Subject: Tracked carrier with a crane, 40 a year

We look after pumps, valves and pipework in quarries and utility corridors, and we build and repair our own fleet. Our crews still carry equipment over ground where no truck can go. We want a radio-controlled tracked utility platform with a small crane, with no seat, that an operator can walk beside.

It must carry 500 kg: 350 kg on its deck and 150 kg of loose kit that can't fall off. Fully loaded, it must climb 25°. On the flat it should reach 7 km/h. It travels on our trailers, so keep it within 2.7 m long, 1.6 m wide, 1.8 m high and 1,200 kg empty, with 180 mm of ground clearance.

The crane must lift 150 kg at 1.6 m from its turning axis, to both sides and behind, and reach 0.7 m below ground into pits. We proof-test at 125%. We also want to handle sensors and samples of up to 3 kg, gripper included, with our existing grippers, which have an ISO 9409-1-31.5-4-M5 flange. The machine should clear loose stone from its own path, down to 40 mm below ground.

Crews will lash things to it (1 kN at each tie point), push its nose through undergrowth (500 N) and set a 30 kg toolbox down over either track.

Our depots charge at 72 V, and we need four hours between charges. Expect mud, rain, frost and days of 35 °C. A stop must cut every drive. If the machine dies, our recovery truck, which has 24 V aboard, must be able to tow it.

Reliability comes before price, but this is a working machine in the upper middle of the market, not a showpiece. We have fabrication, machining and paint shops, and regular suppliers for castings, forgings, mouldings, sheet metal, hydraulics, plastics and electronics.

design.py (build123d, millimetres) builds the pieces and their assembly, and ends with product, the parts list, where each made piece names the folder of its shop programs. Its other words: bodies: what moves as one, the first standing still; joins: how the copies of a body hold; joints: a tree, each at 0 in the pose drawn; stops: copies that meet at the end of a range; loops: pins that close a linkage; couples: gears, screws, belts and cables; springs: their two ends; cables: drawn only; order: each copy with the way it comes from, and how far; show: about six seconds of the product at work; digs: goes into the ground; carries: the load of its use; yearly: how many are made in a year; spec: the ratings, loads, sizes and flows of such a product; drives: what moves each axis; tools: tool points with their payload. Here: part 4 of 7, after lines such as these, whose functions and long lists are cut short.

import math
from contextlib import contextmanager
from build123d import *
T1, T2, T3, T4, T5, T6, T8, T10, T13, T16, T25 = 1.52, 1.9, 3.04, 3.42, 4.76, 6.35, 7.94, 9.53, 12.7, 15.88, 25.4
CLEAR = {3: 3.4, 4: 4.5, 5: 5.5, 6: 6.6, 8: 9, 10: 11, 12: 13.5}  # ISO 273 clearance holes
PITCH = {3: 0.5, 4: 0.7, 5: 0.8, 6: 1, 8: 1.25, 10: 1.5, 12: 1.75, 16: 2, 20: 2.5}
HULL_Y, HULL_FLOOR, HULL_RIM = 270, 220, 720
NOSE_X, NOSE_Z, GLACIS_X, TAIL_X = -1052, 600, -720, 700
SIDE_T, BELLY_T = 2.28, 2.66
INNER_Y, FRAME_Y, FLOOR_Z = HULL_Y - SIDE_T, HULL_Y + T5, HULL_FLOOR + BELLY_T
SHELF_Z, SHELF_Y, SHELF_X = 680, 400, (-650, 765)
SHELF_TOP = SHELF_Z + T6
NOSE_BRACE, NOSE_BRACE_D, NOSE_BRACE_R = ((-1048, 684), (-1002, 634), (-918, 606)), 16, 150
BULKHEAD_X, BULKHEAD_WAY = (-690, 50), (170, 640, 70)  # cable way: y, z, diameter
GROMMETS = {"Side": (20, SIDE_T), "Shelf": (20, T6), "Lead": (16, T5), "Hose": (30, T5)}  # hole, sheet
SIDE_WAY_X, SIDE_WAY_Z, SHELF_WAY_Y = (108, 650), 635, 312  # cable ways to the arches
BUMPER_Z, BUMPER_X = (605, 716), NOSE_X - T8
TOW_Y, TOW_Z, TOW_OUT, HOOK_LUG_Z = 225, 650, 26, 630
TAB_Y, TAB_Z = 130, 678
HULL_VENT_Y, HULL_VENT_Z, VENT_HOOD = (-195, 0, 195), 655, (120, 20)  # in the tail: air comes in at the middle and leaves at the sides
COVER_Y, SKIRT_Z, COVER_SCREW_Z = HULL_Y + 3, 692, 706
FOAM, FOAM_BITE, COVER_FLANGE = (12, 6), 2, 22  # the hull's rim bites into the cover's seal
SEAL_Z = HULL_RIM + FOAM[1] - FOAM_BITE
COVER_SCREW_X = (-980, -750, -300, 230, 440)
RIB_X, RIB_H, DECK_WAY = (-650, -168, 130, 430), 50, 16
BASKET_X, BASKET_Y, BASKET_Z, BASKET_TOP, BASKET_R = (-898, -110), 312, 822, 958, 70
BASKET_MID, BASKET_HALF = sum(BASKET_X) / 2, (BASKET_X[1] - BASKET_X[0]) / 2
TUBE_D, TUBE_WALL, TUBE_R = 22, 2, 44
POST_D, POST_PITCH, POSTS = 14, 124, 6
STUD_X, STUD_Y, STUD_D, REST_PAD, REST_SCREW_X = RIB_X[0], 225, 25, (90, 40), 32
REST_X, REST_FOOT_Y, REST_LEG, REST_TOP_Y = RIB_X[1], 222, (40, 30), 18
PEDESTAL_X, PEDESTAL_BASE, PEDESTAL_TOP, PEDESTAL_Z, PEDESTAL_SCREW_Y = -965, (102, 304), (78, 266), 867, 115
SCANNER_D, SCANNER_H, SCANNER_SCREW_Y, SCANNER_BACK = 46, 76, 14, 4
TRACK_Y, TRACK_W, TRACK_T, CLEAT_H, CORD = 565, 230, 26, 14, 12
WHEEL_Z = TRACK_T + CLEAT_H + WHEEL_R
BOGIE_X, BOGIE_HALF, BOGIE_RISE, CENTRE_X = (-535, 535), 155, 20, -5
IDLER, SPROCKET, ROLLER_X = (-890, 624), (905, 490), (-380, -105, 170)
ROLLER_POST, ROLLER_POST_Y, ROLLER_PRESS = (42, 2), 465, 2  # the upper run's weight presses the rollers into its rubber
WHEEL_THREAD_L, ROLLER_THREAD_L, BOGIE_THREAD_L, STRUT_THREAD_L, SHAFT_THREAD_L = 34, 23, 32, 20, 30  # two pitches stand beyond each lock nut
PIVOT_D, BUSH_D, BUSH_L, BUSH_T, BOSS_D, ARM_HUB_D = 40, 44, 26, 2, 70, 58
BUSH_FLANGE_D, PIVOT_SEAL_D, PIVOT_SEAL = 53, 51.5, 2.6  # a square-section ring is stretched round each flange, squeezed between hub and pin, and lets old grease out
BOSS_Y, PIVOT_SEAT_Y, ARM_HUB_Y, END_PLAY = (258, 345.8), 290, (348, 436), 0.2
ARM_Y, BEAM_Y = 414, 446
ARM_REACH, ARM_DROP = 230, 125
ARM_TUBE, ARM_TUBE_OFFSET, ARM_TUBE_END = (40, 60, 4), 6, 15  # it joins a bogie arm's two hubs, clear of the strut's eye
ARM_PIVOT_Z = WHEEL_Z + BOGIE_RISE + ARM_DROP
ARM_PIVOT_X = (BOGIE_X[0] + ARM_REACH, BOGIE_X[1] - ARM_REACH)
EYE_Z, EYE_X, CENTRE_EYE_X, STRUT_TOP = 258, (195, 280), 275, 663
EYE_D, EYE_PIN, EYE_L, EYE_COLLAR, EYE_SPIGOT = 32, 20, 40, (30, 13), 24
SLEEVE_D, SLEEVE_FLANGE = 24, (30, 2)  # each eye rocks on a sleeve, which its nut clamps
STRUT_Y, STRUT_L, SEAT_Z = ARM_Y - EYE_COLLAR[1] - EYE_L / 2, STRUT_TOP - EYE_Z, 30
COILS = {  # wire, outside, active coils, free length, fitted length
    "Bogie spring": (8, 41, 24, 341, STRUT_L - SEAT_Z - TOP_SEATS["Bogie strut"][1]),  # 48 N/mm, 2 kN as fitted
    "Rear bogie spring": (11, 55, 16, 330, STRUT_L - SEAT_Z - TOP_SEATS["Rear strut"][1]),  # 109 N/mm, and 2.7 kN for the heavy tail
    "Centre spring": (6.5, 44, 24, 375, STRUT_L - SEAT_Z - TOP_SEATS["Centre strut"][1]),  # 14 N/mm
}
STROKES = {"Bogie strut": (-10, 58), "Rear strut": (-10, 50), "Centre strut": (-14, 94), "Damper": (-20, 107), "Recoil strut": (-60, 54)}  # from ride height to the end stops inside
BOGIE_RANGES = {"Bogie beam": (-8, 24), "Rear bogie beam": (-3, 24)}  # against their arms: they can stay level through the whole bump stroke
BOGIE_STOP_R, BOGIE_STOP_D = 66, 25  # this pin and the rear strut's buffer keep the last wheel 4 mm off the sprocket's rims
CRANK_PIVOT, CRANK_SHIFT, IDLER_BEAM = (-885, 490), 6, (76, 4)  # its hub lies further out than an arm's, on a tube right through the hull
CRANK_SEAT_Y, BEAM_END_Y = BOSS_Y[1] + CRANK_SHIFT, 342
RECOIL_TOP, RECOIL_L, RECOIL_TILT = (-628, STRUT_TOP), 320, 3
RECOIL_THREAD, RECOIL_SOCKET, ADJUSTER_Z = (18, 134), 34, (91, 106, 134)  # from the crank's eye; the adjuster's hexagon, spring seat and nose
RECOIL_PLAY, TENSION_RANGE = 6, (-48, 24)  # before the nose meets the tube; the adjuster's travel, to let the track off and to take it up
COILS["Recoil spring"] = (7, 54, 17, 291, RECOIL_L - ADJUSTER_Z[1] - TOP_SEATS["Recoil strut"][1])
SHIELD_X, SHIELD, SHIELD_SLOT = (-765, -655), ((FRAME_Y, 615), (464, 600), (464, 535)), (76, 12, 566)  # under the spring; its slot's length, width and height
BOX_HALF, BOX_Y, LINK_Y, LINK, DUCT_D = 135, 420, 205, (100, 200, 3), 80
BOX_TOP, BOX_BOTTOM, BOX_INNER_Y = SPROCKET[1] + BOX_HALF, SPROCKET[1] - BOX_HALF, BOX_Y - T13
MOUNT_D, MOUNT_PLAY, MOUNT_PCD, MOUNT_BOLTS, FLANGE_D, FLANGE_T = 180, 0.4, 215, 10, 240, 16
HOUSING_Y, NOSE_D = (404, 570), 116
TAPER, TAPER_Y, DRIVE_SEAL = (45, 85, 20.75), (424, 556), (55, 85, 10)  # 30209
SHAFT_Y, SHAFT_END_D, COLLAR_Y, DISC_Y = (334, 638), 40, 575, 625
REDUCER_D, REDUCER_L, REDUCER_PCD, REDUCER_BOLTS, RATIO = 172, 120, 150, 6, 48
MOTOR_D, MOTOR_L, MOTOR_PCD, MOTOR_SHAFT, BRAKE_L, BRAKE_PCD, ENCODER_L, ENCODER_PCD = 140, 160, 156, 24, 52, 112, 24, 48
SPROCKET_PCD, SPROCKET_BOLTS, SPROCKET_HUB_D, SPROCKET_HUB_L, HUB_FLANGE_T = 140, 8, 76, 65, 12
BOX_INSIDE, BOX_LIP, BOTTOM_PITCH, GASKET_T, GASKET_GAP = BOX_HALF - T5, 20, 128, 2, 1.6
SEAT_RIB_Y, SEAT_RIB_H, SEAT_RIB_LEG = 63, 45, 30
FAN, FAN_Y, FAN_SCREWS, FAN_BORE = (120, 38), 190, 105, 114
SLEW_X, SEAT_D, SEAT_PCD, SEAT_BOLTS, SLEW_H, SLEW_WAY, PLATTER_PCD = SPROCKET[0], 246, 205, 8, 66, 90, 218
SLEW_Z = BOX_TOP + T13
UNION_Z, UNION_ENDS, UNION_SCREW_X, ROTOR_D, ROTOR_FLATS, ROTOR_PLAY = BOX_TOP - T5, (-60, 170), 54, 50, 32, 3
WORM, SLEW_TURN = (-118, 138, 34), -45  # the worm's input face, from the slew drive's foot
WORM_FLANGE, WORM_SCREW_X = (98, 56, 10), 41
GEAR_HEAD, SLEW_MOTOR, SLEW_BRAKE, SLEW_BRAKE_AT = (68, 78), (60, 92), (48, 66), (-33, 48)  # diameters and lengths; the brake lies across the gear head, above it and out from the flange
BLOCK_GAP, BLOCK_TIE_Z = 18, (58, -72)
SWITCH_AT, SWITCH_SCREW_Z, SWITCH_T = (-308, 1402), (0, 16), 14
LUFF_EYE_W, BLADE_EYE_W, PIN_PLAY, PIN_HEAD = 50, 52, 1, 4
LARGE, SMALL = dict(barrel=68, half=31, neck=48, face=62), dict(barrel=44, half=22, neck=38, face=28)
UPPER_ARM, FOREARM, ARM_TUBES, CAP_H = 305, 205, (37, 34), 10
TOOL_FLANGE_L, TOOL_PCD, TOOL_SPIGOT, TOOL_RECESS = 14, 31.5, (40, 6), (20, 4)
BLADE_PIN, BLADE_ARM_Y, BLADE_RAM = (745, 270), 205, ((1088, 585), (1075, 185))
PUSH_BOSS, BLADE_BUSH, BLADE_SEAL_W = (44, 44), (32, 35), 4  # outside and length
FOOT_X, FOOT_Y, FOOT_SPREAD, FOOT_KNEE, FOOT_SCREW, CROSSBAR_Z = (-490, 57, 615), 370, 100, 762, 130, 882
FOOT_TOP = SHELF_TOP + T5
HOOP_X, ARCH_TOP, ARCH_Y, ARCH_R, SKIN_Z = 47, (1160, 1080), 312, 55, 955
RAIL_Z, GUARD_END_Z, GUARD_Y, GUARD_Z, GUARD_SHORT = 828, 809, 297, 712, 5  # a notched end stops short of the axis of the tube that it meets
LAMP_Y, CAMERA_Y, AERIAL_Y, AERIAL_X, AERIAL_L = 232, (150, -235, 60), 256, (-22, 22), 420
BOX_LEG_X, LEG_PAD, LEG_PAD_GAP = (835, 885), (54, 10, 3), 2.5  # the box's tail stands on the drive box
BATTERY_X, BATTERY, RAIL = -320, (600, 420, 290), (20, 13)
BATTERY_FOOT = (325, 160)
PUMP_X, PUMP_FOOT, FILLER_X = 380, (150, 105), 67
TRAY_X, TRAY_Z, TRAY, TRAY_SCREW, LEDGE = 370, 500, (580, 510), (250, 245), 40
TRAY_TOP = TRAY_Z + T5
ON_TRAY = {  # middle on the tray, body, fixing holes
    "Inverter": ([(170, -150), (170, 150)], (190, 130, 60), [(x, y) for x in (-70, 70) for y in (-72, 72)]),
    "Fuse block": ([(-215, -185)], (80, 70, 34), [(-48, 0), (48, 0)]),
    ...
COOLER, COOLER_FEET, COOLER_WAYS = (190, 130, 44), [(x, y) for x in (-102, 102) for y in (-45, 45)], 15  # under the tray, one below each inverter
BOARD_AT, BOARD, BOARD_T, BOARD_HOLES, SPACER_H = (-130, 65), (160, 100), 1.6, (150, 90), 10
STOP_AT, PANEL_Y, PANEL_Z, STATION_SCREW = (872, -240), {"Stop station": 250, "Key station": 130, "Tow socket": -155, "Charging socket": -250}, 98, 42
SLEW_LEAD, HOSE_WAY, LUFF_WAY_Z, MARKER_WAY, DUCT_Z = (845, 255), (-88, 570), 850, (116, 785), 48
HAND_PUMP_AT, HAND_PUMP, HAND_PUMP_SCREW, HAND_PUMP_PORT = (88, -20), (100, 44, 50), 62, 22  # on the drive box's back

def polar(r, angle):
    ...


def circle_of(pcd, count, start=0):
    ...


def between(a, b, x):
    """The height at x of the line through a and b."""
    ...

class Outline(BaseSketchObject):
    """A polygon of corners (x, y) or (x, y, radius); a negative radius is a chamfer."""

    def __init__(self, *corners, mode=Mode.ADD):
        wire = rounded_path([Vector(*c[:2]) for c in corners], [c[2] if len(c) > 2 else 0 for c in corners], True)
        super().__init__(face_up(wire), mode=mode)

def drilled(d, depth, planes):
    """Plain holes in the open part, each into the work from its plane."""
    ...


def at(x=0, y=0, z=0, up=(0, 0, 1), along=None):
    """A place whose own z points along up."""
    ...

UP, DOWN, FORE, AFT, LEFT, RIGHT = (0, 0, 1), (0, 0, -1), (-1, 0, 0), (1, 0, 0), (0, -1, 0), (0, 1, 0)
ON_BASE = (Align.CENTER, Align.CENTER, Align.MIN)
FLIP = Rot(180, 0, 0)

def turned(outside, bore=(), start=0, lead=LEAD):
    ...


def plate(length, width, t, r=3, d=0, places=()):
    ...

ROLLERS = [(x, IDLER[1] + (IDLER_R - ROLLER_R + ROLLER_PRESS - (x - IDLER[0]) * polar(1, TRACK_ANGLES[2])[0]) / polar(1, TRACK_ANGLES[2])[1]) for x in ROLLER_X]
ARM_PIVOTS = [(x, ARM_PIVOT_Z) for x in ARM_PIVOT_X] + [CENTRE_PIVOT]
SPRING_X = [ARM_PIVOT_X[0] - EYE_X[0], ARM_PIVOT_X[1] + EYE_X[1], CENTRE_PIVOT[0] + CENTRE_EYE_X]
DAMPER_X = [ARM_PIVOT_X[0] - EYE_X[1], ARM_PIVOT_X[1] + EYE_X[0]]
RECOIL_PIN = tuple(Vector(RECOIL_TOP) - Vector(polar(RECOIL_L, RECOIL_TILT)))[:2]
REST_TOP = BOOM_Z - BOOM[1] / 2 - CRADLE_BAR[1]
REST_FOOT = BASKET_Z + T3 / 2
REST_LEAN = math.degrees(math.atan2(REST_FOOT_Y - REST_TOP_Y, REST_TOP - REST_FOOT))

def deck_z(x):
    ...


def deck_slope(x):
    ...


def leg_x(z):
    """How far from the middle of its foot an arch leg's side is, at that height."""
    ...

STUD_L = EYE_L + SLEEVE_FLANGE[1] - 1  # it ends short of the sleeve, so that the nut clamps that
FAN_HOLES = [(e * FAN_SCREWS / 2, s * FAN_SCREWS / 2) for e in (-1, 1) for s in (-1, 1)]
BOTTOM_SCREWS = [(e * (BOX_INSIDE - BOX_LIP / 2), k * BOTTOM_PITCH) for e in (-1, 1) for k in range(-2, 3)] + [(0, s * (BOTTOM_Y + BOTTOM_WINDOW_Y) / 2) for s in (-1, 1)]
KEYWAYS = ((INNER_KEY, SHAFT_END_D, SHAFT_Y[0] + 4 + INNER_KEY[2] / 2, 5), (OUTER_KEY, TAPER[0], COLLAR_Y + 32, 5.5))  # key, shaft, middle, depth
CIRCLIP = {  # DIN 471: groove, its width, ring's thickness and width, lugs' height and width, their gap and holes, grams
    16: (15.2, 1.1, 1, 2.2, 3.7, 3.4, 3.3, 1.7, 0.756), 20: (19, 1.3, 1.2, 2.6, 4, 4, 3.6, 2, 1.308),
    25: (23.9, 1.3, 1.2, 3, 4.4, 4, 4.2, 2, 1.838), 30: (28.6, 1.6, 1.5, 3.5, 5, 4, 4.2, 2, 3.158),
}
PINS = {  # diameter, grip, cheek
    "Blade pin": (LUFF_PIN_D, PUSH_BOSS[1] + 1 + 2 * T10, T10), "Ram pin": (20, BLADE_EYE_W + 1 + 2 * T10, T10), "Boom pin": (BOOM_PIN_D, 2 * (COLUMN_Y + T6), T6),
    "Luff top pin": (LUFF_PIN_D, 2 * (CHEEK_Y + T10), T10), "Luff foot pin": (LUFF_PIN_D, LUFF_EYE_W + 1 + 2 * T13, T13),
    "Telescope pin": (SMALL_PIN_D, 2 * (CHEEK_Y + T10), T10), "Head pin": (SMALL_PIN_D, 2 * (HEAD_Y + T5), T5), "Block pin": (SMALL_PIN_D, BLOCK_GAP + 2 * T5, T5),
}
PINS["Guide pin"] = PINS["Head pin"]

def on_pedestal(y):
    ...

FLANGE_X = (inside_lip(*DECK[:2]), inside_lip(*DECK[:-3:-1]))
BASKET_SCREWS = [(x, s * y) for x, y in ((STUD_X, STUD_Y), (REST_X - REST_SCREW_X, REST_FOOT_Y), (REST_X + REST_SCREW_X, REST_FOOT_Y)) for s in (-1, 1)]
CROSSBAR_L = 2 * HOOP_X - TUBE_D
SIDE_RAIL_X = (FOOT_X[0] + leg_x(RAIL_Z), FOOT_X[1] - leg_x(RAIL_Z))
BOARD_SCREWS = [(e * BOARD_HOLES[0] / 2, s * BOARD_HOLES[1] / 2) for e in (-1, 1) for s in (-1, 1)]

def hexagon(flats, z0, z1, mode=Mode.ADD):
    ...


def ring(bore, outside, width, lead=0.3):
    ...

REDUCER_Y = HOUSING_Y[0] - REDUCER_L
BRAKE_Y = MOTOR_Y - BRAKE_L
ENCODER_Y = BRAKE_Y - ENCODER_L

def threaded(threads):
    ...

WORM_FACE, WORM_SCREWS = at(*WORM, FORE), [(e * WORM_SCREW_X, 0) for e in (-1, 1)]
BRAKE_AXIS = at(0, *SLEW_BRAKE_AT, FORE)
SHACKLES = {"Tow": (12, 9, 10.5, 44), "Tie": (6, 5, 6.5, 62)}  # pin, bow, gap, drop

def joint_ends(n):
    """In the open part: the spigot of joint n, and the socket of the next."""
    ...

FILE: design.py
def make_tool_flange():
    """ISO 9409-1-31.5-4-M5 on its far face: spigot 40 h8, recess 20 H7, dowel hole 5 H7."""
    length = TOOL_FLANGE_L
    with BuildPart() as link:
        add(turned([(SMALL["barrel"], length - TOOL_SPIGOT[1]), (TOOL_SPIGOT[0], length)]))
        drilled(*TOOL_RECESS, [at(z=length)])
        drilled(5, 8, [at(x, y, length) for x, y in (*circle_of(TOOL_PCD, 4, 45), (TOOL_PCD / 2, 0))])
        joint_ends(6)
    return link.part


def joint_cap(size):
    r = size["barrel"] / 2
    with BuildPart() as cap:
        with BuildSketch(Plane.XZ):
            Outline((0, 0), (r, 0), (r, CAP_H, 5), (0, CAP_H))
        revolve(axis=Axis.Z)
    return cap.part


def footed_box(body, feet, foot_t=4, hole=CLEAR[4]):
    """A boxed unit on a mounting flange."""
    length, width = (max(body[k], 2 * max(p[k] for p in feet) + 2.2 * hole) for k in (0, 1))
    with BuildPart() as unit:
        add(plate(length, width, foot_t, 3, hole, feet))
        with BuildSketch():
            RectangleRounded(*body[:2], 5)
        extrude(amount=body[2])
    return unit.part


def tray_unit(name):
    return footed_box(*ON_TRAY[name][1:])


def make_cooler():  # its fans are left out
    """Air passes along x between its fins."""
    length, width, high = COOLER
    with BuildPart() as cooler:
        add(footed_box(COOLER, COOLER_FEET))
        with BuildSketch(Plane((0, 0, high / 2 + 2), RIGHT, AFT)):
            with GridLocations(8, 0, COOLER_WAYS, 1):
                Rectangle(6, high - 8)
        extrude(amount=length / 2, both=True, mode=Mode.SUBTRACT)
    return cooler.part


HAND_PUMP_FEET = [(e * HAND_PUMP_SCREW, 0) for e in (-1, 1)]


def make_hand_pump():  # with the socket for its lever
    with BuildPart() as pump:
        add(footed_box(HAND_PUMP, HAND_PUMP_FEET, 6, CLEAR[6]))
        with Locations((-25, 0, HAND_PUMP[2])):
            add(ring(16, 24, 40))
    return pump.part


def corners(x, y):
    return [(e * x, s * y) for e in (-1, 1) for s in (-1, 1)]


def make_battery():
    return footed_box(BATTERY, corners(*BATTERY_FOOT), 8, CLEAR[10])


PUMP_AXIS, VALVE_X = 100, 10
PUMP_THREADS = [(6, 13, [at(VALVE_X, s * 40, PUMP_AXIS + 60) for s in (-1, 1)])]


def make_power_unit():
    with BuildPart() as unit:
        add(plate(2 * PUMP_FOOT[0] + 40, 2 * PUMP_FOOT[1] + 30, 8, 8, CLEAR[10], corners(*PUMP_FOOT)))
        with Locations((VALVE_X, 0, 0)):
            Box(80, 130, PUMP_AXIS + 60, align=ON_BASE)
        with Locations(at(VALVE_X - 40, 0, PUMP_AXIS, FORE)):
            Cylinder(64, 200, align=ON_BASE)
        with Locations(at(VALVE_X + 40, 0, PUMP_AXIS, AFT)):
            Cylinder(85, 190, align=ON_BASE)
        with Locations((FILLER_X, 0, PUMP_AXIS + 80)):
            Cylinder(14, TRAY_TOP + 30 - FLOOR_Z - RAIL[1] - PUMP_AXIS - 80, align=ON_BASE)  # the filler stands up through the tray
        threaded(PUMP_THREADS)
    return unit.part


def make_valve_block():
    with BuildPart() as block:
        add(plate(76, 110, 50, 3, CLEAR[6], [(0, -40), (0, 40)]))
        with Locations(*(at(x, 0, 30, RIGHT) for x in (-25, 0, 25))):
            Cylinder(11, 210)
        drilled(CLEAR[6], 50, [at(0, s * 40, 50) for s in (-1, 1)])
    return block.part


def under_threads(places):
    return [(4, 9, [at(x, y, 0, DOWN) for x, y in places])]


SENSORS = {  # body, screws
    "Scanner": ((SCANNER_D, SCANNER_H), [(0, -SCANNER_SCREW_Y), (0, SCANNER_SCREW_Y)]), "Satellite aerial": ((56, 12), [(0, -SCANNER_SCREW_Y), (0, SCANNER_SCREW_Y)]),
    "Lamp": ((92, 44, 38), [(-22, 0), (22, 0)]), "Camera": ((46, 42, 32), [(-14, 0), (14, 0)]),
}
DISH_THREADS = [(6, 8, [at(z=SENSORS["Lamp"][0][2])])]


def sensor(name):
    body, screws = SENSORS[name]
    with BuildPart() as unit:
        with BuildSketch():
            RectangleRounded(*body[:2], 5) if len(body) == 3 else Circle(body[0] / 2)
        extrude(amount=body[-1])
        fillet(unit.edges().group_by(Axis.Z)[-1], 2)
        if name == "Camera":
            with Locations(at(body[0] / 2, 0, body[2] / 2, AFT)):
                Cylinder(11, 8, align=ON_BASE)
        threaded(under_threads(screws) + DISH_THREADS * (name == "Lamp"))
    return unit.part


def make_dish():
    with BuildPart() as dish:
        with BuildSketch(Plane.XZ):
            Outline((0, -7), (3, -7), (3, 0), (8, 0), (8, 9), (27, 20), (27, 23), (0, 24))
        revolve(axis=Axis.Z)
    return dish.part


def make_whip():
    return turned([(8, 0), (14, 14), (8, 150), (3.5, AERIAL_L)], start=-12, lead=0.3)


def make_marker_lamp():
    with BuildPart() as lamp:
        add(plate(48, 26, 6, 4))
        Cylinder(5.8, 10, align=(Align.CENTER, Align.CENTER, Align.MAX))
    return lamp.part


SWITCH_THREADS = [(4, 10, [at(0, z, SWITCH_T) for z in SWITCH_SCREW_Z])]


def make_limit_switch():
    """The hook block rises beside its lower sensing head when the boom is flat, and beside the upper when it is steep."""
    upper = (2, -16, 4), (-6, -16, 3), (-6, 24, 3), (28, 24, 14), (28, -16, 8), (18, -21, 2)
    lower = (30, -26, 8), (30, -82, 10), (6, -82, 10)
    with BuildPart() as switch:
        with BuildSketch():
            Outline(*upper, *lower)
        extrude(amount=SWITCH_T)
        threaded(SWITCH_THREADS)
    return switch.part


STATION, STATION_FEET = (62, 62, 58), [(0, -STATION_SCREW), (0, STATION_SCREW)]


def make_stop_station():
    with BuildPart() as station:
        add(footed_box(STATION, STATION_FEET))
        drilled(22, 30, [at(z=STATION[2])])
    return station.part


def capped_station(d, high):
    with BuildPart() as station:
        add(footed_box(STATION, STATION_FEET))
        add(turned([(d, STATION[2] + high)], start=STATION[2] - 2, lead=1))
    return station.part


def make_key_station():
    return capped_station(30, 12)


def make_charging_socket():
    return capped_station(46, 22)


def make_tow_socket():
    return capped_station(36, 18)


def make_stop_button():
    return turned([(22, 72), (40, 84)], start=28, lead=2)


def make_board_spacer():
    with BuildPart() as spacer:
        add(turned([(3, 0)], start=-6, lead=0.3))
        hexagon(5.5, 0, SPACER_H)
        drilled(3, 7, [at(z=SPACER_H)])
    return spacer.part


def make_cable_bush():
    return turned([(DECK_WAY + 0.4, 0), (DECK_WAY + 6, 3)], [(DECK_WAY - 5, 3)], start=-8)


def grommet(name):
    """The sheet lies between z = 0 and its thickness; the tapered barb is pushed through it."""
    hole, t = GROMMETS[name]
    r, wall, lip, barb = hole / 2, 2.5, 4, 0.7
    with BuildPart() as ring:
        with BuildSketch(Plane.XZ):
            Outline((r - wall, -lip), (r - 1, -lip), (r + barb, 0), (r, 0), (r, t), (r + 2, t), (r + 2, t + lip, -1), (r - wall, t + lip))
        revolve(axis=Axis.Z)
    return ring.part


# Where each copy stands, what it moves with, how it is joined, and the order of assembly.
# Screws go in with medium thread locker, and the nuts of the running gear lock themselves.

PLACES, BODIES, JOINS, JOINTS, STOPS, LOOPS, COUPLES, SPRINGS, DRIVES = {}, {"hull": []}, [], [], [], [], [], [], []
ORDER = []
open_steps = [ORDER]


def copy(piece, place, body="hull", **joins):
    """One more copy of a piece; joins name their kind, as weld=[copies]."""
    PLACES.setdefault(piece, []).append(place)
    name = f"{piece}-{len(PLACES[piece])}"
    BODIES.setdefault(body, []).append(name)
    for kind, others in joins.items():
        JOINS.extend([name, other, kind] for other in ([others] if isinstance(others, str) else others))
    return name


def axis_of(place, way=UP):
    return tuple(round(v, 6) for v in (place * Pos(*way)).position - place.position)


def point(place, *local):
    return tuple(round(v, 4) for v in (place * Pos(*local)).position)


def step(names, way, travel):
    open_steps[-1].append({"put": names, "from": way, "travel": travel} if open_steps[-1] else {"put": names})


def and_then(move):
    """The last step's way has a further straight move."""
    last = open_steps[-1][-1]
    travel = last.pop("travel")
    last["path"] = [tuple(travel * v for v in last.pop("from")), move]


def put(piece, place, way=UP, travel=60, body="hull", **joins):
    """One step of the assembly: a copy, or a list of them."""
    names = [copy(piece, p, body, **joins) for p in (place if isinstance(place, list) else [place])]
    step(names, way, travel)
    return names if isinstance(place, list) else names[0]


@contextmanager
def group(name, way, travel):
    """What is put inside is built on the bench, and goes on as one."""
    open_steps.append([])
    yield
    steps = open_steps.pop()
    open_steps[-1].append({"group": name, "steps": steps})
    open_steps[-1].append({"put": ["@" + name], "from": way, "travel": travel} if any("put" in s for s in open_steps[-1]) else {"put": ["@" + name]})


def screws(piece, places, body="hull"):
    """Screws or nuts, each along its own axis; those that are parallel go in one step."""
    travel, names = (int(piece.rpartition("x")[2]) if "x" in piece.split()[-1] else 30) + 4, []
    for way in dict.fromkeys(axis_of(p) for p in places):
        names += put(piece, [p for p in places if axis_of(p) == way], way, travel, body)
    return names


def joint(name, on, moves, where, axis, span=None, kind="hinge", **more):
    JOINTS.append({"name": name, "type": kind, "on": on, "moves": moves, "at": where, "axis": axis, **({"range": span} if span else {}), **more})


def drive(name, by, rated, peak, speed):  # a cylinder's brake is its load-holding valve
    DRIVES.append({"joint": name, "by": by, "rated": rated, "peak": peak, "speed": speed, "brake": True})


def out(s, x, y, z):
    """On side s, with its own z pointing outward."""
    return at(x, s * y, z, (0, s, 0))


def upright(s, y, t, x=0, z=0, reverse=False):
    """A plate drawn in x and z that lies from y to y + t on side s; reversed, its x points forward."""
    if reverse:
        return at(x, y if s > 0 else -y - t, z, RIGHT, FORE)
    return at(x, y + t if s > 0 else -y, z, LEFT)


def across(s, x, t, y, z=0):
    """A plate t thick about x, drawn outward from y on side s, and upward from z."""
    return at(x - s * t / 2, s * y, z, (s, 0, 0), (0, s, 0))


def level(s, z, t, x=0):
    """A plate drawn for the right side, that lies from z to z + t; it is turned over for the left."""
    return at(x, 0, z) if s > 0 else at(x, 0, z + t, DOWN)


def aimed(a, b):
    """At the point a of x and z, with its own z toward b and its y along the vehicle's."""
    way = Vector(b[0] - a[0], 0, b[1] - a[1]).normalized()
    return at(a[0], 0, a[1], tuple(way), (way.Z, 0, -way.X))


def pinned(piece, cheek, x, z, body="hull", y=0, s=-1, then=None, clear=30):
    """A headed pin along y, pressed into the near cheek, and its circlip."""
    d, grip, _ = PINS[piece]
    head = at(x, y + s * grip / 2, z, (0, s, 0))
    name = put(piece, head, (0, s, 0), grip + clear, body, press=cheek)
    if then:
        and_then(then)
    put(f"Circlip {d}", head * Pos(0, 0, -grip - PIN_PLAY - CIRCLIP[d][2] - 0.05), (0, -s, 0), 12, body, snap=name)
    return name


def bearing(name, place, way, outer_body, inner_body, housing):
    rings = [copy(f"{name} outer ring", place, outer_body, press=housing), copy(f"{name} inner ring", place, inner_body)]
    step(rings, way, 40)
    return rings[1]


SIDES = ((-1, "left"), (1, "right"))

# Hull weldment, MAG welded
belly = put("Belly", at())
bulkheads = [put("Bulkhead", at(x, 0, 0, AFT), UP, 520, weld=belly) for x in BULKHEAD_X]
for x in [BATTERY_X + e * BATTERY_FOOT[0] for e in (-1, 1)] + [PUMP_X + e * PUMP_FOOT[0] for e in (-1, 1)]:
    put("Floor rail", at(x, INNER_Y - 20, FLOOR_Z + RAIL[1] / 2, LEFT), UP, 520, weld=belly)
walls, frames = {}, {}
for s, side in SIDES:
    o = (0, s, 0)
    with group(f"{side} hull side", o, 60):  # its bosses are bored once it is welded, while it still lies flat on the mill
        walls[s] = wall = put("Hull side", upright(s, INNER_Y, SIDE_T), weld=[belly, *bulkheads])
        put("Tray ledge", at(TRAY_X, s * INNER_Y, TRAY_Z - T6, UP, (s, 0, 0)), UP, 240, weld=wall)
        put("Nut plate", [upright(s, INNER_Y - T6, T6, x, COVER_SCREW_Z) for x in COVER_SCREW_X], UP, 40, weld=wall)
        frames[s] = frame = put("Side frame", upright(s, HULL_Y, T5), o, 40, weld=wall)
        bosses = put("Pivot boss", [out(s, x, BOSS_Y[0], z) for x, z in ARM_PIVOTS], o, 40, weld=frame)
        for piece, held in (("Front doubler", bosses[::2]), ("Rear doubler", bosses[1:2])):
            put(piece, upright(s, INNER_Y - T6, T6), (0, -s, 0), 60, weld=[wall, *held])
        for x, z in ROLLERS:
            post = put("Roller post", out(s, x, FRAME_Y, z), o, 40, weld=frame)
            put("Roller axle", out(s, x, ROLLER_POST_Y, z), o, 40, weld=post)
        strut_bosses = [put("Strut boss", out(s, x, FRAME_Y, STRUT_TOP), o, 40, weld=frame) for x in [*SPRING_X, *DAMPER_X, RECOIL_TOP[0]]]
        for x, boss in zip(SPRING_X, strut_bosses):
            put("Strut gusset", across(s, x, T5, FRAME_Y), o, 100, weld=[frame, boss])
        gussets = [put("Pivot gusset", across(s, x, T5, FRAME_Y, ARM_PIVOT_Z), o, 80, weld=[frame, boss]) for x, boss in zip(ARM_PIVOT_X, bosses)]
        put("Shelf", level(s, SHELF_Z, T6), UP, 60, weld=[wall, frame, *gussets, *strut_bosses])
        put("Spring shield", at(sum(SHIELD_X) / 2, 0, 0, UP, (s, 0, 0)), o, 40, weld=frame)
        put("Nose brace", at(y=s * (FRAME_Y + NOSE_BRACE_D / 2)), o, 20, weld=frame)
with group("idler beam", RIGHT, 1130):
    idler_beam = put("Idler beam", at(CRANK_PIVOT[0], BEAM_END_Y, CRANK_PIVOT[1], LEFT), weld=[*walls.values(), *frames.values()])
    for s, side in SIDES:
        put("Crank pin", out(s, CRANK_PIVOT[0], BEAM_END_Y, CRANK_PIVOT[1]), (0, s, 0), 40, weld=idler_beam)
bumper = put("Bumper", at(BUMPER_X, 0, sum(BUMPER_Z) / 2, AFT), FORE, 40, weld=belly)
TOW_X = BUMPER_X - TOW_OUT
for y, z in [(s * TOW_Y, TOW_Z) for s in (-1, 1)] + [(s * (BLOCK_GAP + T10) / 2, HOOK_LUG_Z) for s in (-1, 1)]:
    put("Tow lug", at(TOW_X, y + T10 / 2, z, LEFT, UP), FORE, 40, weld=bumper)
blade_lugs, ram_lugs = {}, {}
links = put("Link beam", [at(TAIL_X, s * LINK_Y, SPROCKET[1], AFT) for s in (-1, 1)], AFT, 40, weld=belly)
for (s, side), link in zip(SIDES, links):
    for y in (BLADE_ARM_Y - (PUSH_BOSS[1] + 1) / 2 - T10, BLADE_ARM_Y + (PUSH_BOSS[1] + 1) / 2):
        blade_lugs[s] = put("Blade lug", upright(s, y, T10), AFT, 80, weld=[belly, link])
with group("drive box", AFT, 40):
    box = put("Drive box", at(SPROCKET[0], 0, SPROCKET[1]), weld=[*links, *frames.values()])
    seat_ribs = put("Seat rib", [upright(s, SEAT_RIB_Y, T6, *SPROCKET) for s in (-1, 1)], DOWN, 280, weld=box)
    box_back = put("Box back", at(SPROCKET[0] + BOX_INSIDE, 0, SPROCKET[1], AFT), AFT, 40, weld=[box, *seat_ribs])
    box_ends = []
    for s, side in SIDES:
        put("Box rib", upright(s, HULL_Y, T3, *SPROCKET), (0, s, 0), 150, weld=[box, box_back])
        box_ends.append(put("Box end", upright(s, BOX_INNER_Y, T13, *SPROCKET), (0, s, 0), 40, weld=[box, box_back]))
        ram_lugs[s] = put("Ram lug", upright(s, (BLADE_EYE_W + 1) / 2, T10), AFT, 40, weld=box_back)
    put("Box lip", at(SPROCKET[0], 0, BOX_BOTTOM), DOWN, 40, weld=[box, box_back, *box_ends, *seat_ribs, *frames.values()])
    put("Crane seat", at(SLEW_X, 0, BOX_TOP), weld=box)
put("Leg pad", [at(sum(BOX_LEG_X) / 2, s * (SHELF_Y + 2), BOX_TOP) for s in (-1, 1)], UP, 20, glue=box)
FANS = {s: at(SPROCKET[0] + BOX_INSIDE, s * FAN_Y, SPROCKET[1], FORE) for s in (-1, 1)}
for place in FANS.values():
    put("Fan", place, FORE, 30)
    and_then((0, 0, -230))
    screws("Button screw M4x12", [place * at(x, y, -T5, DOWN) for x, y in FAN_HOLES])
put("Lead grommet", at(*SLEW_LEAD, BOX_TOP - T5), UP, 20)
put("Hose grommet", at(SPROCKET[0] + BOX_INSIDE, *HOSE_WAY, AFT), AFT, 20)
for s, side in SIDES:
    put("Side grommet", [out(s, x, INNER_Y, SIDE_WAY_Z) for x in SIDE_WAY_X], (0, s, 0), 20)
    put("Shelf grommet", [at(x, s * SHELF_WAY_Y, SHELF_Z) for x in SIDE_WAY_X], UP, 20)

# Slewing drive
slew = Pos(SLEW_X, 0, SLEW_Z) * Rot(0, 0, SLEW_TURN)
worm_face = slew * at(*WORM, FORE, RIGHT)
with group("slewing drive", UP, 60):
    slew_housing, slew_ring, slew_worm = copy("Slew housing", slew), copy("Slew ring", slew, "column"), copy("Slew worm", worm_face, "slew worm")
    step([slew_housing, slew_ring, slew_worm], UP, 60)
    slew_motor = [copy("Slew gearmotor", worm_face), copy("Slew gearmotor output", worm_face, "slew worm", press=slew_worm)]  # a keyed hollow shaft
    step([*slew_motor, copy("Slew motor", worm_face), copy("Slew brake cap", worm_face * BRAKE_AXIS * Pos(0, 0, SLEW_BRAKE[1] / 2))], axis_of(worm_face), 50)
    screws("Screw M6x20", [worm_face * Pos(x, y, WORM_FLANGE[2]) for x, y in WORM_SCREWS])
screws("Screw M12x35", [at(SLEW_X + x, y, BOX_TOP - T5, DOWN) for x, y in circle_of(SEAT_PCD, SEAT_BOLTS, 22.5)])
union = at(SLEW_X, 0, UNION_Z)
step([copy("Union body", union), copy("Union rotor", union, "column")], DOWN, 460)
screws("Screw M6x20", [union * at(e * UNION_SCREW_X, 0, -6, DOWN) for e in (-1, 1)])


def keys(piece, keyway, axis, body):
    _, d, middle, depth = keyway
    for way in (FORE, AFT):
        place = axis * at(way[0] * (d / 2 - depth), 0, middle, way, UP)
        put(piece, place, axis_of(place), 20, body)


# Track drives
for s, side in SIDES:
    o, i, axis = (0, s, 0), (0, -s, 0), out(s, SPROCKET[0], 0, SPROCKET[1])
    sprocket, rotor = f"{side} sprocket", f"{side} rotor"
    with group(f"{side} drive", o, 400):
        housing = put("Drive housing", axis)
        outer_cone = bearing("Taper bearing", axis * Pos(0, 0, TAPER_Y[1] - TAPER[2]), o, "hull", sprocket, housing)
        put("Drive seal", axis * Pos(0, 0, HOUSING_Y[1] - DRIVE_SEAL[2] - 1), o, 20, press=housing)
        shaft = put("Drive shaft", axis, o, 240, sprocket, press=outer_cone)
        JOINS.append([bearing("Taper bearing", axis * Pos(0, 0, TAPER_Y[0] + TAPER[2]) * FLIP, i, "hull", sprocket, housing), shaft, "press"])
        open_steps[-1][-1]["travel"] = 110
        put("Shaft nut", axis * Pos(0, 0, TAPER_Y[0]) * FLIP, i, 90, sprocket)
        keys("Inner key", KEYWAYS[0], axis, sprocket)
        reducer = [copy("Reducer case", axis), copy("Reducer output", axis, sprocket), copy("Reducer input", axis, rotor)]
        step(reducer, i, 70)
        screws("Screw M10x50", [axis * Pos(x, y, BOX_Y + FLANGE_T) for x, y in circle_of(REDUCER_PCD, REDUCER_BOLTS)])
        motor = [copy("Motor stator", axis), copy("Motor rotor", axis, rotor, press=reducer[2])]  # gripped by the reducer's clamping hub
        step(motor, i, 60)
        put("Screw M8x25", [axis * at(x, y, REDUCER_Y - 12, DOWN) for x, y in circle_of(MOTOR_PCD, 4, 45)], i, MOTOR_L + 10)
        step([copy("Brake body", axis), copy("Brake disc", axis, rotor, press=motor[1])], i, 80)  # on a splined hub
        screws("Screw M6x60", [axis * at(x, y, BRAKE_Y, DOWN) for x, y in circle_of(BRAKE_PCD, 3)])
        put("Encoder", axis, i, 30)
        screws("Screw M4x30", [axis * at(x, y, ENCODER_Y, DOWN) for x, y in circle_of(ENCODER_PCD, 2)])
    screws("Screw M12x30", [axis * Pos(x, y, BOX_Y + FLANGE_T) for x, y in circle_of(MOUNT_PCD, MOUNT_BOLTS)])
    joint(sprocket, "hull", sprocket, point(axis, 0, 0, TRACK_Y), LEFT)
    joint(rotor, "hull", rotor, point(axis, 0, 0, REDUCER_Y), LEFT)
    COUPLES.append({"follows": rotor, "drive": sprocket, "ratio": RATIO, "between": [reducer[2], reducer[1]], "unit": True})
    drive(sprocket, motor, 700, 1000, 750)  # 16 N m rated and 23 at the inverter's limit, through 48:1 at 92%; above 3000 rpm, up to 6000, at 5 kW
    keys("Outer key", KEYWAYS[1], axis, sprocket)
    put("Sprocket hub", axis, o, 80, sprocket)
    put("End washer", axis * Pos(0, 0, COLLAR_Y + SPROCKET_HUB_L), o, 20, sprocket)
    screws("Screw M16x35", [axis * Pos(0, 0, COLLAR_Y + SPROCKET_HUB_L + 8)], sprocket)
bottom = at(SPROCKET[0], 0, BOX_BOTTOM - GASKET_GAP)
put("Gasket", bottom, DOWN, 30)
put("Box bottom", bottom * Pos(0, 0, -T3), DOWN, 30)
screws("Button screw M6x12", [bottom * at(x, y, -T3, DOWN) for x, y in BOTTOM_SCREWS])
PANEL = {name: at(SPROCKET[0] + BOX_HALF, y, SPROCKET[1] + PANEL_Z, AFT, DOWN) for name, y in PANEL_Y.items()}
STOP_PLACES = (at(*STOP_AT, BOX_TOP), PANEL["Stop station"])
for name, place in (("Stop station", STOP_PLACES[0]), *PANEL.items()):
    step([copy(name, place)] + ([copy("Stop button", place)] if name == "Stop station" else []), axis_of(place), 40)
    screws("Screw M4x10", [place * Pos(x, y, 4) for x, y in STATION_FEET])
hand_pump = at(SPROCKET[0] + BOX_HALF, HAND_PUMP_AT[0], SPROCKET[1] + HAND_PUMP_AT[1], AFT, DOWN)
put("Hand pump", hand_pump, AFT, 40)
screws("Screw M6x12", [hand_pump * Pos(x, y, 6) for x, y in HAND_PUMP_FEET])


# Suspension


def arm_hub(s, x, z, arm, body, nipple, shift=0):
    """Its nipple points along x, that way."""
    place = at(x, s * (ARM_HUB_Y[0] + shift), z, (0, s, 0), (nipple, 0, 0))
    return put("Arm hub", place, (0, -s, 0), 40, body, weld=arm), place, body


def fit_out(hub, place, body):
    """A hub's bushes, their dirt seals and its nipple."""
    length = ARM_HUB_Y[1] - ARM_HUB_Y[0]
    for end in (place * Pos(0, 0, length), place * FLIP):
        put("Pivot bush", end, axis_of(end), 30, body, press=hub)
        put("Pivot seal", end * Pos(0, 0, (BUSH_T + END_PLAY - PIVOT_SEAL) / 2), axis_of(end), 8, body)
    screws("Grease nipple", [place * at(ARM_HUB_D / 2, 0, length / 2, AFT)], body)


def retain(end, body):
    put("Thrust washer", end, axis_of(end), 40, body)
    screws("Lock nut M20", [end * Pos(0, 0, 5)], body)


def strut_pin(s, x, z, arm, body):
    put("Strut pin", out(s, x, ARM_Y, z) * FLIP, (0, -s, 0), 20, body, weld=arm)


def clamp_eye(s, x, z, body="hull"):
    """A sleeve and its nut, from outside on the hull's bosses, and from inside on an arm's pins."""
    shoulder = out(s, x, STRUT_Y - EYE_L / 2, z) if body == "hull" else out(s, x, STRUT_Y + EYE_L / 2, z) * FLIP
    put("Eye sleeve", shoulder, axis_of(shoulder), STUD_L + STRUT_THREAD_L + 4, body)
    screws("Flange nut M12", [shoulder * Pos(0, 0, EYE_L + SLEEVE_FLANGE[1])], body)


def spring(piece, seat, travel, rod, tube, adjuster=None):
    name = put(piece, seat, axis_of(seat, DOWN), travel, rod)
    SPRINGS.append({"copy": name, "from": [adjuster or rod, point(seat, 0, 0, 0)], "to": [tube, point(seat, 0, 0, COILS[piece][-1])]})


def strut_joints(name, kind, low, high, arm, **more):
    joint(f"{name} swing", "hull", f"{name} tube", point(high, 0, 0, 0), LEFT)
    joint(f"{name} stroke", f"{name} tube", f"{name} rod", point(low, 0, 0, 0), axis_of(low), STROKES[kind], "slide", **more)
    LOOPS.append({"between": [f"{name} rod", arm], "at": point(low, 0, 0, 0), "axis": LEFT})


def strut(s, name, x, arm, kind, coil_name=None):
    """A damper, or a spring on its strut, from a pin of the arm up to the hull."""
    low, high, rod, tube = at(x, s * STRUT_Y, EYE_Z), at(x, s * STRUT_Y, STRUT_TOP, DOWN), f"{name} rod", f"{name} tube"
    with group(name, (0, -s, 0), 70):
        parts = [copy(f"{kind} tube", high, tube), copy(f"{kind} rod", low, rod)]
        step(parts, UP, 60)
        if coil_name:
            spring(coil_name, low * Pos(0, 0, SEAT_Z), 380, rod, tube)
            put(f"{kind} eye", low, DOWN, 30, rod)
    clamp_eye(s, x, EYE_Z, arm)
    strut_joints(name, kind, low, high, arm)
    return parts


def arm_swing(pivot, pin, top, stroke):
    """How far an arm has turned when its strut, from pin to top, has closed by stroke."""
    low, high, length = math.dist(pivot, pin), math.dist(pivot, top), math.dist(pin, top)
    opening = lambda length: math.degrees(math.acos((low**2 + high**2 - length**2) / (2 * low * high)))
    return math.trunc(100 * (opening(length) - opening(length - stroke))) / 100

def turns(*travels):
    return [360 * v / PITCH[16] for v in travels]


JAM_NUT_Z = ADJUSTER_Z[0] - 8
run_back = turns(RECOIL_SOCKET - JAM_NUT_Z, 0)
axles = {s: [] for s, _ in SIDES}
for s, side in SIDES:
    o, i = (0, s, 0), (0, -s, 0)
    for k, (where, e, kind, coil_name) in enumerate((("front", -1, "Bogie strut", "Bogie spring"), ("rear", 1, "Rear strut", "Rear bogie spring"), ("centre", 1, "Centre strut", "Centre spring"))):
        (x, z), name, eyes = ARM_PIVOTS[k], f"{side} {where} arm", [SPRING_X[k], *DAMPER_X[k : k + 1]]
        span = [arm_swing((x, z), (SPRING_X[k], EYE_Z), (SPRING_X[k], STRUT_TOP), stroke) for stroke in STROKES[kind]]
        with group(name, o, 120):
            arm = put("Bogie arm", upright(s, ARM_Y, T13, x, z, e < 0), body=name) if k < 2 else put("Centre arm", upright(s, ARM_Y, T16, x, z), body=name)
            hubs = [arm_hub(s, x, z, arm, name, -e)]
            for eye_x in eyes:
                strut_pin(s, eye_x, EYE_Z, arm, name)
            if k < 2:
                bogie, pin_at = f"{side} {where} bogie", (BOGIE_X[k], WHEEL_Z + BOGIE_RISE)
                limit = put("Bogie stop", out(s, pin_at[0], ARM_Y + 2, pin_at[1] + BOGIE_STOP_R), o, 20, name, weld=arm)
                hubs.append(arm_hub(s, *pin_at, arm, name, e))
                between_hubs = at(x, s * (ARM_Y - ARM_TUBE[1] / 2), z, (e * ARM_REACH, 0, -ARM_DROP), (e * ARM_DROP, 0, ARM_REACH))
                put("Arm tube", between_hubs * Pos(-ARM_TUBE_OFFSET, 0), i, 70, name, weld=[arm, hubs[0][0], hubs[1][0]])
            else:
                put("Long axle", out(s, CENTRE_X, ARM_Y + T16, WHEEL_Z), o, 20, name, weld=arm)
                axles[s].append((CENTRE_X, WHEEL_Z, name))
            for hub in hubs:
                fit_out(*hub)
            if k < 2:
                beam_piece, rock = list(BOGIE_RANGES.items())[k]
                with group(bogie, o, 140):
                    beam = put(beam_piece, upright(s, BEAM_Y, T13, *pin_at, e < 0), body=bogie)
                    put("Bogie pin", out(s, pin_at[0], BEAM_Y, pin_at[1]) * FLIP, i, 20, bogie, weld=beam)
                    for wheel_x in (pin_at[0] - BOGIE_HALF, pin_at[0] + BOGIE_HALF):
                        put("Bogie axle", out(s, wheel_x, BEAM_Y + T13, WHEEL_Z), o, 20, bogie, weld=beam)
                        axles[s].append((wheel_x, WHEEL_Z, bogie))
                retain(out(s, pin_at[0], ARM_HUB_Y[0] - BUSH_T - END_PLAY, pin_at[1]) * FLIP, bogie)
                joint(bogie, name, bogie, (pin_at[0], s * BEAM_Y, pin_at[1]), (0, e, 0), rock, after={name: span[1]}, holds_by="load")  # the ground sets it
                STOPS.extend({"joint": bogie, "at": a, "between": [beam, limit]} for a in rock)
                strut(s, f"{side} {where} damper", DAMPER_X[k], name, "Damper")
            end_stops = strut(s, f"{side} {where} strut", SPRING_X[k], name, kind, coil_name)
        put("Dark pivot pin" if k < 2 else "Pivot pin", out(s, x, PIVOT_SEAT_Y, z), o, 230)
        put("Lock nut M20", out(s, x, BOSS_Y[0], z) * FLIP, i, 44)
        for eye_x in eyes:
            clamp_eye(s, eye_x, STRUT_TOP)
        joint(name, "hull", name, (x, s * ARM_Y, z), (0, -e, 0), span)
        STOPS.extend({"joint": name, "at": a, "between": end_stops} for a in span)

    tensioner, recoil, jack, jam = f"{side} tensioner", f"{side} recoil", f"{side} jack screw", f"{side} jam nut"
    low, high = (Pos(0, s * STRUT_Y) * aimed(*ends) for ends in ((RECOIL_PIN, RECOIL_TOP), (RECOIL_TOP, RECOIL_PIN)))
    with group(tensioner, o, 140):
        crank = put("Idler crank", upright(s, ARM_Y, T25), body=tensioner)
        hub = arm_hub(s, *CRANK_PIVOT, crank, tensioner, 1, CRANK_SHIFT)
        put("Idler axle", out(s, IDLER[0], ARM_Y + T25, IDLER[1]), o, 30, tensioner, weld=crank)
        axles[s].append((*IDLER, tensioner))
        strut_pin(s, *RECOIL_PIN, crank, tensioner)
        fit_out(*hub)
        with group(recoil, i, 70):
            end_stops = [copy("Recoil tube", high, f"{recoil} tube"), copy("Recoil rod", low, f"{recoil} rod")]
            step(end_stops, UP, 60)
            spring("Recoil spring", low * Pos(0, 0, ADJUSTER_Z[1]), RECOIL_L, f"{recoil} rod", f"{recoil} tube", jack)
            adjuster = put("Recoil adjuster", low, axis_of(low, DOWN), ADJUSTER_Z[2], jack)
            jam_nut = put("Thin nut M16", low * Pos(0, 0, JAM_NUT_Z), axis_of(low, DOWN), JAM_NUT_Z, jam)
            recoil_eye = put("Recoil eye", low, axis_of(low, DOWN), 30, f"{recoil} rod")
        clamp_eye(s, *RECOIL_PIN, tensioner)
    retain(out(s, CRANK_PIVOT[0], ARM_HUB_Y[1] + CRANK_SHIFT + BUSH_T + END_PLAY, CRANK_PIVOT[1]), "hull")
    clamp_eye(s, *RECOIL_TOP)
    swing = lambda stroke: arm_swing(CRANK_PIVOT, RECOIL_PIN, RECOIL_TOP, stroke)
    span, let_off = [swing(stroke) for stroke in STROKES["Recoil strut"]], {jam: run_back[0], jack: turns(*TENSION_RANGE)[0]}
    joint(tensioner, "hull", tensioner, (CRANK_PIVOT[0], s * ARM_Y, CRANK_PIVOT[1]), RIGHT, span, after=let_off)
    strut_joints(recoil, "Recoil strut", low, high, tensioner, after=let_off)
    joint(jack, f"{recoil} rod", jack, point(low, 0, 0, 0), axis_of(low), turns(*TENSION_RANGE), "screw", pitch=PITCH[16], after={jam: run_back[0], tensioner: swing(RECOIL_PLAY - TENSION_RANGE[1])})
    joint(jam, f"{recoil} rod", jam, point(low, 0, 0, 0), axis_of(low), run_back, "screw", pitch=PITCH[16])
    STOPS.extend({"joint": jam, "at": a, "between": [jam_nut, other]} for a, other in zip(run_back, (recoil_eye, adjuster)))
    STOPS.extend({"joint": tensioner, "at": a, "between": end_stops} for a in span)

# Inside the hull
RAIL_TOP = FLOOR_Z + RAIL[1]
put("Battery", at(BATTERY_X, 0, RAIL_TOP), UP, 500)
screws("Screw M10x20", [at(BATTERY_X + x, y, RAIL_TOP + 8) for x, y in corners(*BATTERY_FOOT)])
with group("hydraulics", UP, 500):
    put("Power unit", at(PUMP_X, 0, RAIL_TOP))
    valves = at(PUMP_X + VALVE_X, 0, RAIL_TOP + PUMP_AXIS + 60)
    put("Valve block", valves)
    screws("Screw M6x60", [valves * Pos(0, s * 40, 50) for s in (-1, 1)])
screws("Screw M10x20", [at(PUMP_X + x, y, RAIL_TOP + 8) for x, y in corners(*PUMP_FOOT)])
with group("electrics", UP, 240):
    put("Tray", at(TRAY_X, 0, TRAY_Z))
    for unit, (places, _, feet) in ON_TRAY.items():
        put(unit, [at(TRAY_X + x, y, TRAY_TOP) for x, y in places], UP, 20)
    screws("Screw M4x10", [at(TRAY_X + x + u, y + v, TRAY_TOP + 4) for places, _, feet in ON_TRAY.values() for x, y in places for u, v in feet])
    coolers = [at(TRAY_X + x, y, TRAY_Z, DOWN) for x, y in ON_TRAY["Inverter"][0]]
    put("Cooler", coolers, DOWN, 20)  # they and the inverters are bedded on the tray in thermal paste
    screws("Screw M4x10", [place * Pos(x, y, 4) for place in coolers for x, y in COOLER_FEET])
    board = at(TRAY_X + BOARD_AT[0], BOARD_AT[1], TRAY_TOP + SPACER_H)
    put("Board spacer", [board * Pos(x, y, -SPACER_H) for x, y in BOARD_SCREWS], UP, 20)
    put("Controller board", board, UP, 20)
    screws("Screw M3x6", [board * Pos(x, y, BOARD_T) for x, y in BOARD_SCREWS])
screws("Screw M6x12", [at(TRAY_X + x, y, TRAY_TOP) for x, y in corners(*TRAY_SCREW)])
for y in HULL_VENT_Y:
    inside = at(TAIL_X - BELLY_T, y, HULL_VENT_Z, FORE)
    put("Vent hood", at(TAIL_X, y, HULL_VENT_Z, AFT), UP, 140)
    if y:
        screws("Screw M4x10", [inside * Pos(*p) for p in FAN_HOLES])
    else:
        put("Hull fan", inside, UP, 140)
        screws("Screw M4x50", [inside * Pos(*p, FAN[1]) for p in FAN_HOLES])


def mounted(name, place, wall, body="hull"):
    """A sensor, screwed on from behind the wall that it stands on."""
    unit = put(name, place, axis_of(place), 20, body)
    screws("Screw M4x10", [place * at(x, y, -wall, DOWN) for x, y in SENSORS[name][1]], body)
    return unit


# Cover, TIG welded. With the boom raised it lifts 40 mm and slides out forward, under the arches.
with group("cover", UP, 60):
    deck, skirts = put("Deck", at()), {}
    ribs = [put("Deck rib", at(x - T4 / 2, 0, min(deck_z(x + e * T4 / 2) for e in (-1, 1)) - T4 / polar(1, deck_slope(x))[0] - RIB_H / 2, AFT), DOWN, 60, weld=deck) for x in RIB_X]
    flanges = [put("End flange", at(x + e * COVER_FLANGE / 2, 0, SEAL_Z), DOWN, 20, weld=deck) for x, e in zip(FLANGE_X, (1, -1))]
    for s, side in SIDES:
        flanges.append(put("Side flange", at(sum(FLANGE_X) / 2, s * (COVER_Y - COVER_FLANGE / 2), SEAL_Z), DOWN, 20, weld=flanges[:2]))
        skirts[s] = put("Skirt", upright(s, COVER_Y, T3), (0, s, 0), 20, weld=[deck, *ribs, flanges[-1]])
    for piece, x, y in (("Basket stud", STUD_X, STUD_Y), ("Rest pad", REST_X, REST_FOOT_Y)):
        put(piece, [at(x, s * y, deck_z(x)) for s in (-1, 1)], UP, 20, weld=deck)
    put("Cover seal", at((NOSE_X + TAIL_X) / 2, 0, SEAL_Z - FOAM[1]), DOWN, 40, glue=flanges)
    for s, skirt in skirts.items():
        put("Cover pad", [out(s, x, COVER_Y, COVER_SCREW_Z) * FLIP for x in COVER_SCREW_X], DOWN, 30, glue=skirt)
    put("Cable bush", on_pedestal(0) * Pos(SCANNER_BACK, 0), axis_of(on_pedestal(0)), 20, press=deck)
    with group("pedestal", UP, 20):
        put("Pedestal", at(PEDESTAL_X, 0, deck_z(PEDESTAL_X)))
        mounted("Scanner", at(PEDESTAL_X + SCANNER_BACK, 0, PEDESTAL_Z), 3)
    screws("Forming screw 5x20", [on_pedestal(s * PEDESTAL_SCREW_Y) * Pos(0, 0, -T4) * FLIP for s in (-1, 1)])
screws("Button screw M6x16", [out(s, x, COVER_Y + T3, COVER_SCREW_Z) for s in (-1, 1) for x in COVER_SCREW_X])

# Arches and guard rails, MAG welded


def shackle(name, place):
    pin, bow, gap, _ = SHACKLES[name]
    put(f"{name} shackle", place, FORE if name == "Tow" else DOWN, 30)
    put(f"{name} shackle pin", place * at(0, -gap / 2 - bow - 1, 0, LEFT), axis_of(place, LEFT), 40)


def tie_lug(x, y, z, bar, body="hull"):
    put("Tie lug", at(x, y + T5 / 2, z - 18, LEFT, FORE), DOWN, 20, body, weld=bar)
    return at(x, y, z - 18)


def arch(k):
    x, top, which = FOOT_X[k + 1], ARCH_TOP[k], ("Front", "Rear")[k]
    feet = put("Foot plate", [at(x, s * FOOT_Y, SHELF_TOP) for s in (-1, 1)], UP, 20)
    hoops = [put(f"{which} hoop", at(x, 0, 0, UP, (e, 0, 0)), UP, 20, weld=feet) for e in (-1, 1)]
    ties = []
    for s in (-1, 1):
        z = CROSSBAR_Z + 14
        y = s * between((CROSSBAR_Z, FOOT_Y), (top, ARCH_Y), z)
        ties.append(tie_lug(x, y, z - 9, put("Crossbar", at(x - CROSSBAR_L / 2, y, z, AFT), (0, s, 0), 30, weld=hoops)))
    put(f"{which} skin", at(x), UP, 60, weld=hoops)
    return hoops, ties, at(x, 0, top + TUBE_D / 2 + T2)


with group("front cage", UP, 500):
    hoops, ties, roof = arch(0)
    brackets = []
    for s, side in SIDES:
        rail = put("Side rail", at(SIDE_RAIL_X[0], s * FOOT_Y, RAIL_Z, AFT, UP), FORE, 30, weld=hoops[0])
        back = put("Rail bracket", at(FOOT_X[0], s * FOOT_Y), FORE, 30, weld=rail)
        foot = put("Foot plate", at(FOOT_X[0], s * FOOT_Y, SHELF_TOP), DOWN, 20, weld=back)
        brackets.append(put("Rail bracket", at(FOOT_X[0], s * FOOT_Y, 0, UP, FORE), FORE, 30, weld=foot))
        bar = put("Bracket bar", at(FOOT_X[0] - leg_x(CROSSBAR_Z) - 1, s * FOOT_Y, CROSSBAR_Z, AFT, UP), UP, 30, weld=[back, brackets[-1]])
        ties.append(tie_lug(FOOT_X[0], s * FOOT_Y, CROSSBAR_Z - TUBE_D / 2, bar))
    guard = put("Nose guard", at(), FORE, 30, weld=brackets)
    put("Guard tab", [at(BUMPER_X - T5, s * TAB_Y, TAB_Z + 12, AFT) for s in (-1, 1)], DOWN, 40, weld=guard)
    mounted("Scanner", roof, T2)
    for s, side in SIDES:
        place, size = roof * Pos(0, s * LAMP_Y), SENSORS["Lamp"][0]
        lamp = mounted("Lamp", place, T2)
        put("Lamp lens", place * out(s, 0, size[1] / 2, size[2] / 2 - 1), (0, s, 0), 10, glue=lamp)
        put("Dish", place * Pos(0, 0, size[2]), UP, 15)
    for place in ties:
        shackle("Tie", place)
with group("rear arch", UP, 400):
    hoops, ties, roof = arch(1)
    mounted("Satellite aerial", roof, T2)
    for y in CAMERA_Y[:2]:
        mounted("Camera", roof * Pos(0, y), T2)
    mounted("Camera", roof * at(0, CAMERA_Y[2], -T2, DOWN, FORE), T2)
    put("Whip", [roof * Pos(x, AERIAL_Y) for x in AERIAL_X], UP, 20)
    screws("Thin nut M8", [roof * at(x, AERIAL_Y, -T2, DOWN) for x in AERIAL_X])
    for place in ties:
        shackle("Tie", place)
for s, side in SIDES:
    screws("Screw M6x12", [at(x + e * FOOT_SCREW, s * FOOT_Y, FOOT_TOP) for x in FOOT_X for e in (-1, 1)])
    and_then((0, s * 400, 0))
screws("Button screw M6x12", [at(BUMPER_X - T5, s * TAB_Y, TAB_Z, FORE) for s in (-1, 1)])
for s, side in SIDES:
    shackle("Tow", at(TOW_X, s * TOW_Y, TOW_Z, UP, (-s, 0, 0)))
put("Tow hook", at(TOW_X, 0, HOOK_LUG_Z, UP, FORE), FORE, 40)
screws("Hex bolt M12x55", [at(TOW_X, -BLOCK_GAP / 2 - T10, HOOK_LUG_Z, LEFT)])
screws("Lock nut M12", [at(TOW_X, BLOCK_GAP / 2 + T10, HOOK_LUG_Z, RIGHT)])

# Basket and boom rest, TIG welded
with group("basket", UP, 40):
    floor = put("Basket floor", at(BASKET_MID, 0, BASKET_Z - T3 / 2))
    rails = {}
    for z in (BASKET_Z, BASKET_TOP):
        front = put("Basket rail", at(BASKET_MID, 0, z, UP, FORE), UP, 40, weld=rails.get("posts", [floor])[: POSTS])
        rear = put("Basket rail", at(BASKET_MID, 0, z), UP, 40, weld=[front, *rails.get("posts", [floor])[-POSTS:]])
        if z == BASKET_Z:
            posts = [(BASKET_MID + (k - (POSTS - 1) / 2) * POST_PITCH, s * BASKET_Y) for k in range(POSTS) for s in (-1, 1)]
            rails["posts"] = [copy("Basket post", at(x, y, z + TUBE_D / 2), weld=front if x < BASKET_MID else rear) for x, y in posts]
            step(rails["posts"], UP, 40)
    lean = polar(1, REST_LEAN)
    legs = [put("Rest leg", at(REST_X, s * REST_FOOT_Y, REST_FOOT, (0, -s * lean[1], lean[0]), (0, -s * lean[0], -lean[1])), FORE, 60, weld=floor) for s in (-1, 1)]
    cradle = put("Cradle", at(REST_X, 0, REST_TOP), weld=legs)
screws("Button screw M8x16", [at(x, y, REST_FOOT) for x, y in BASKET_SCREWS])
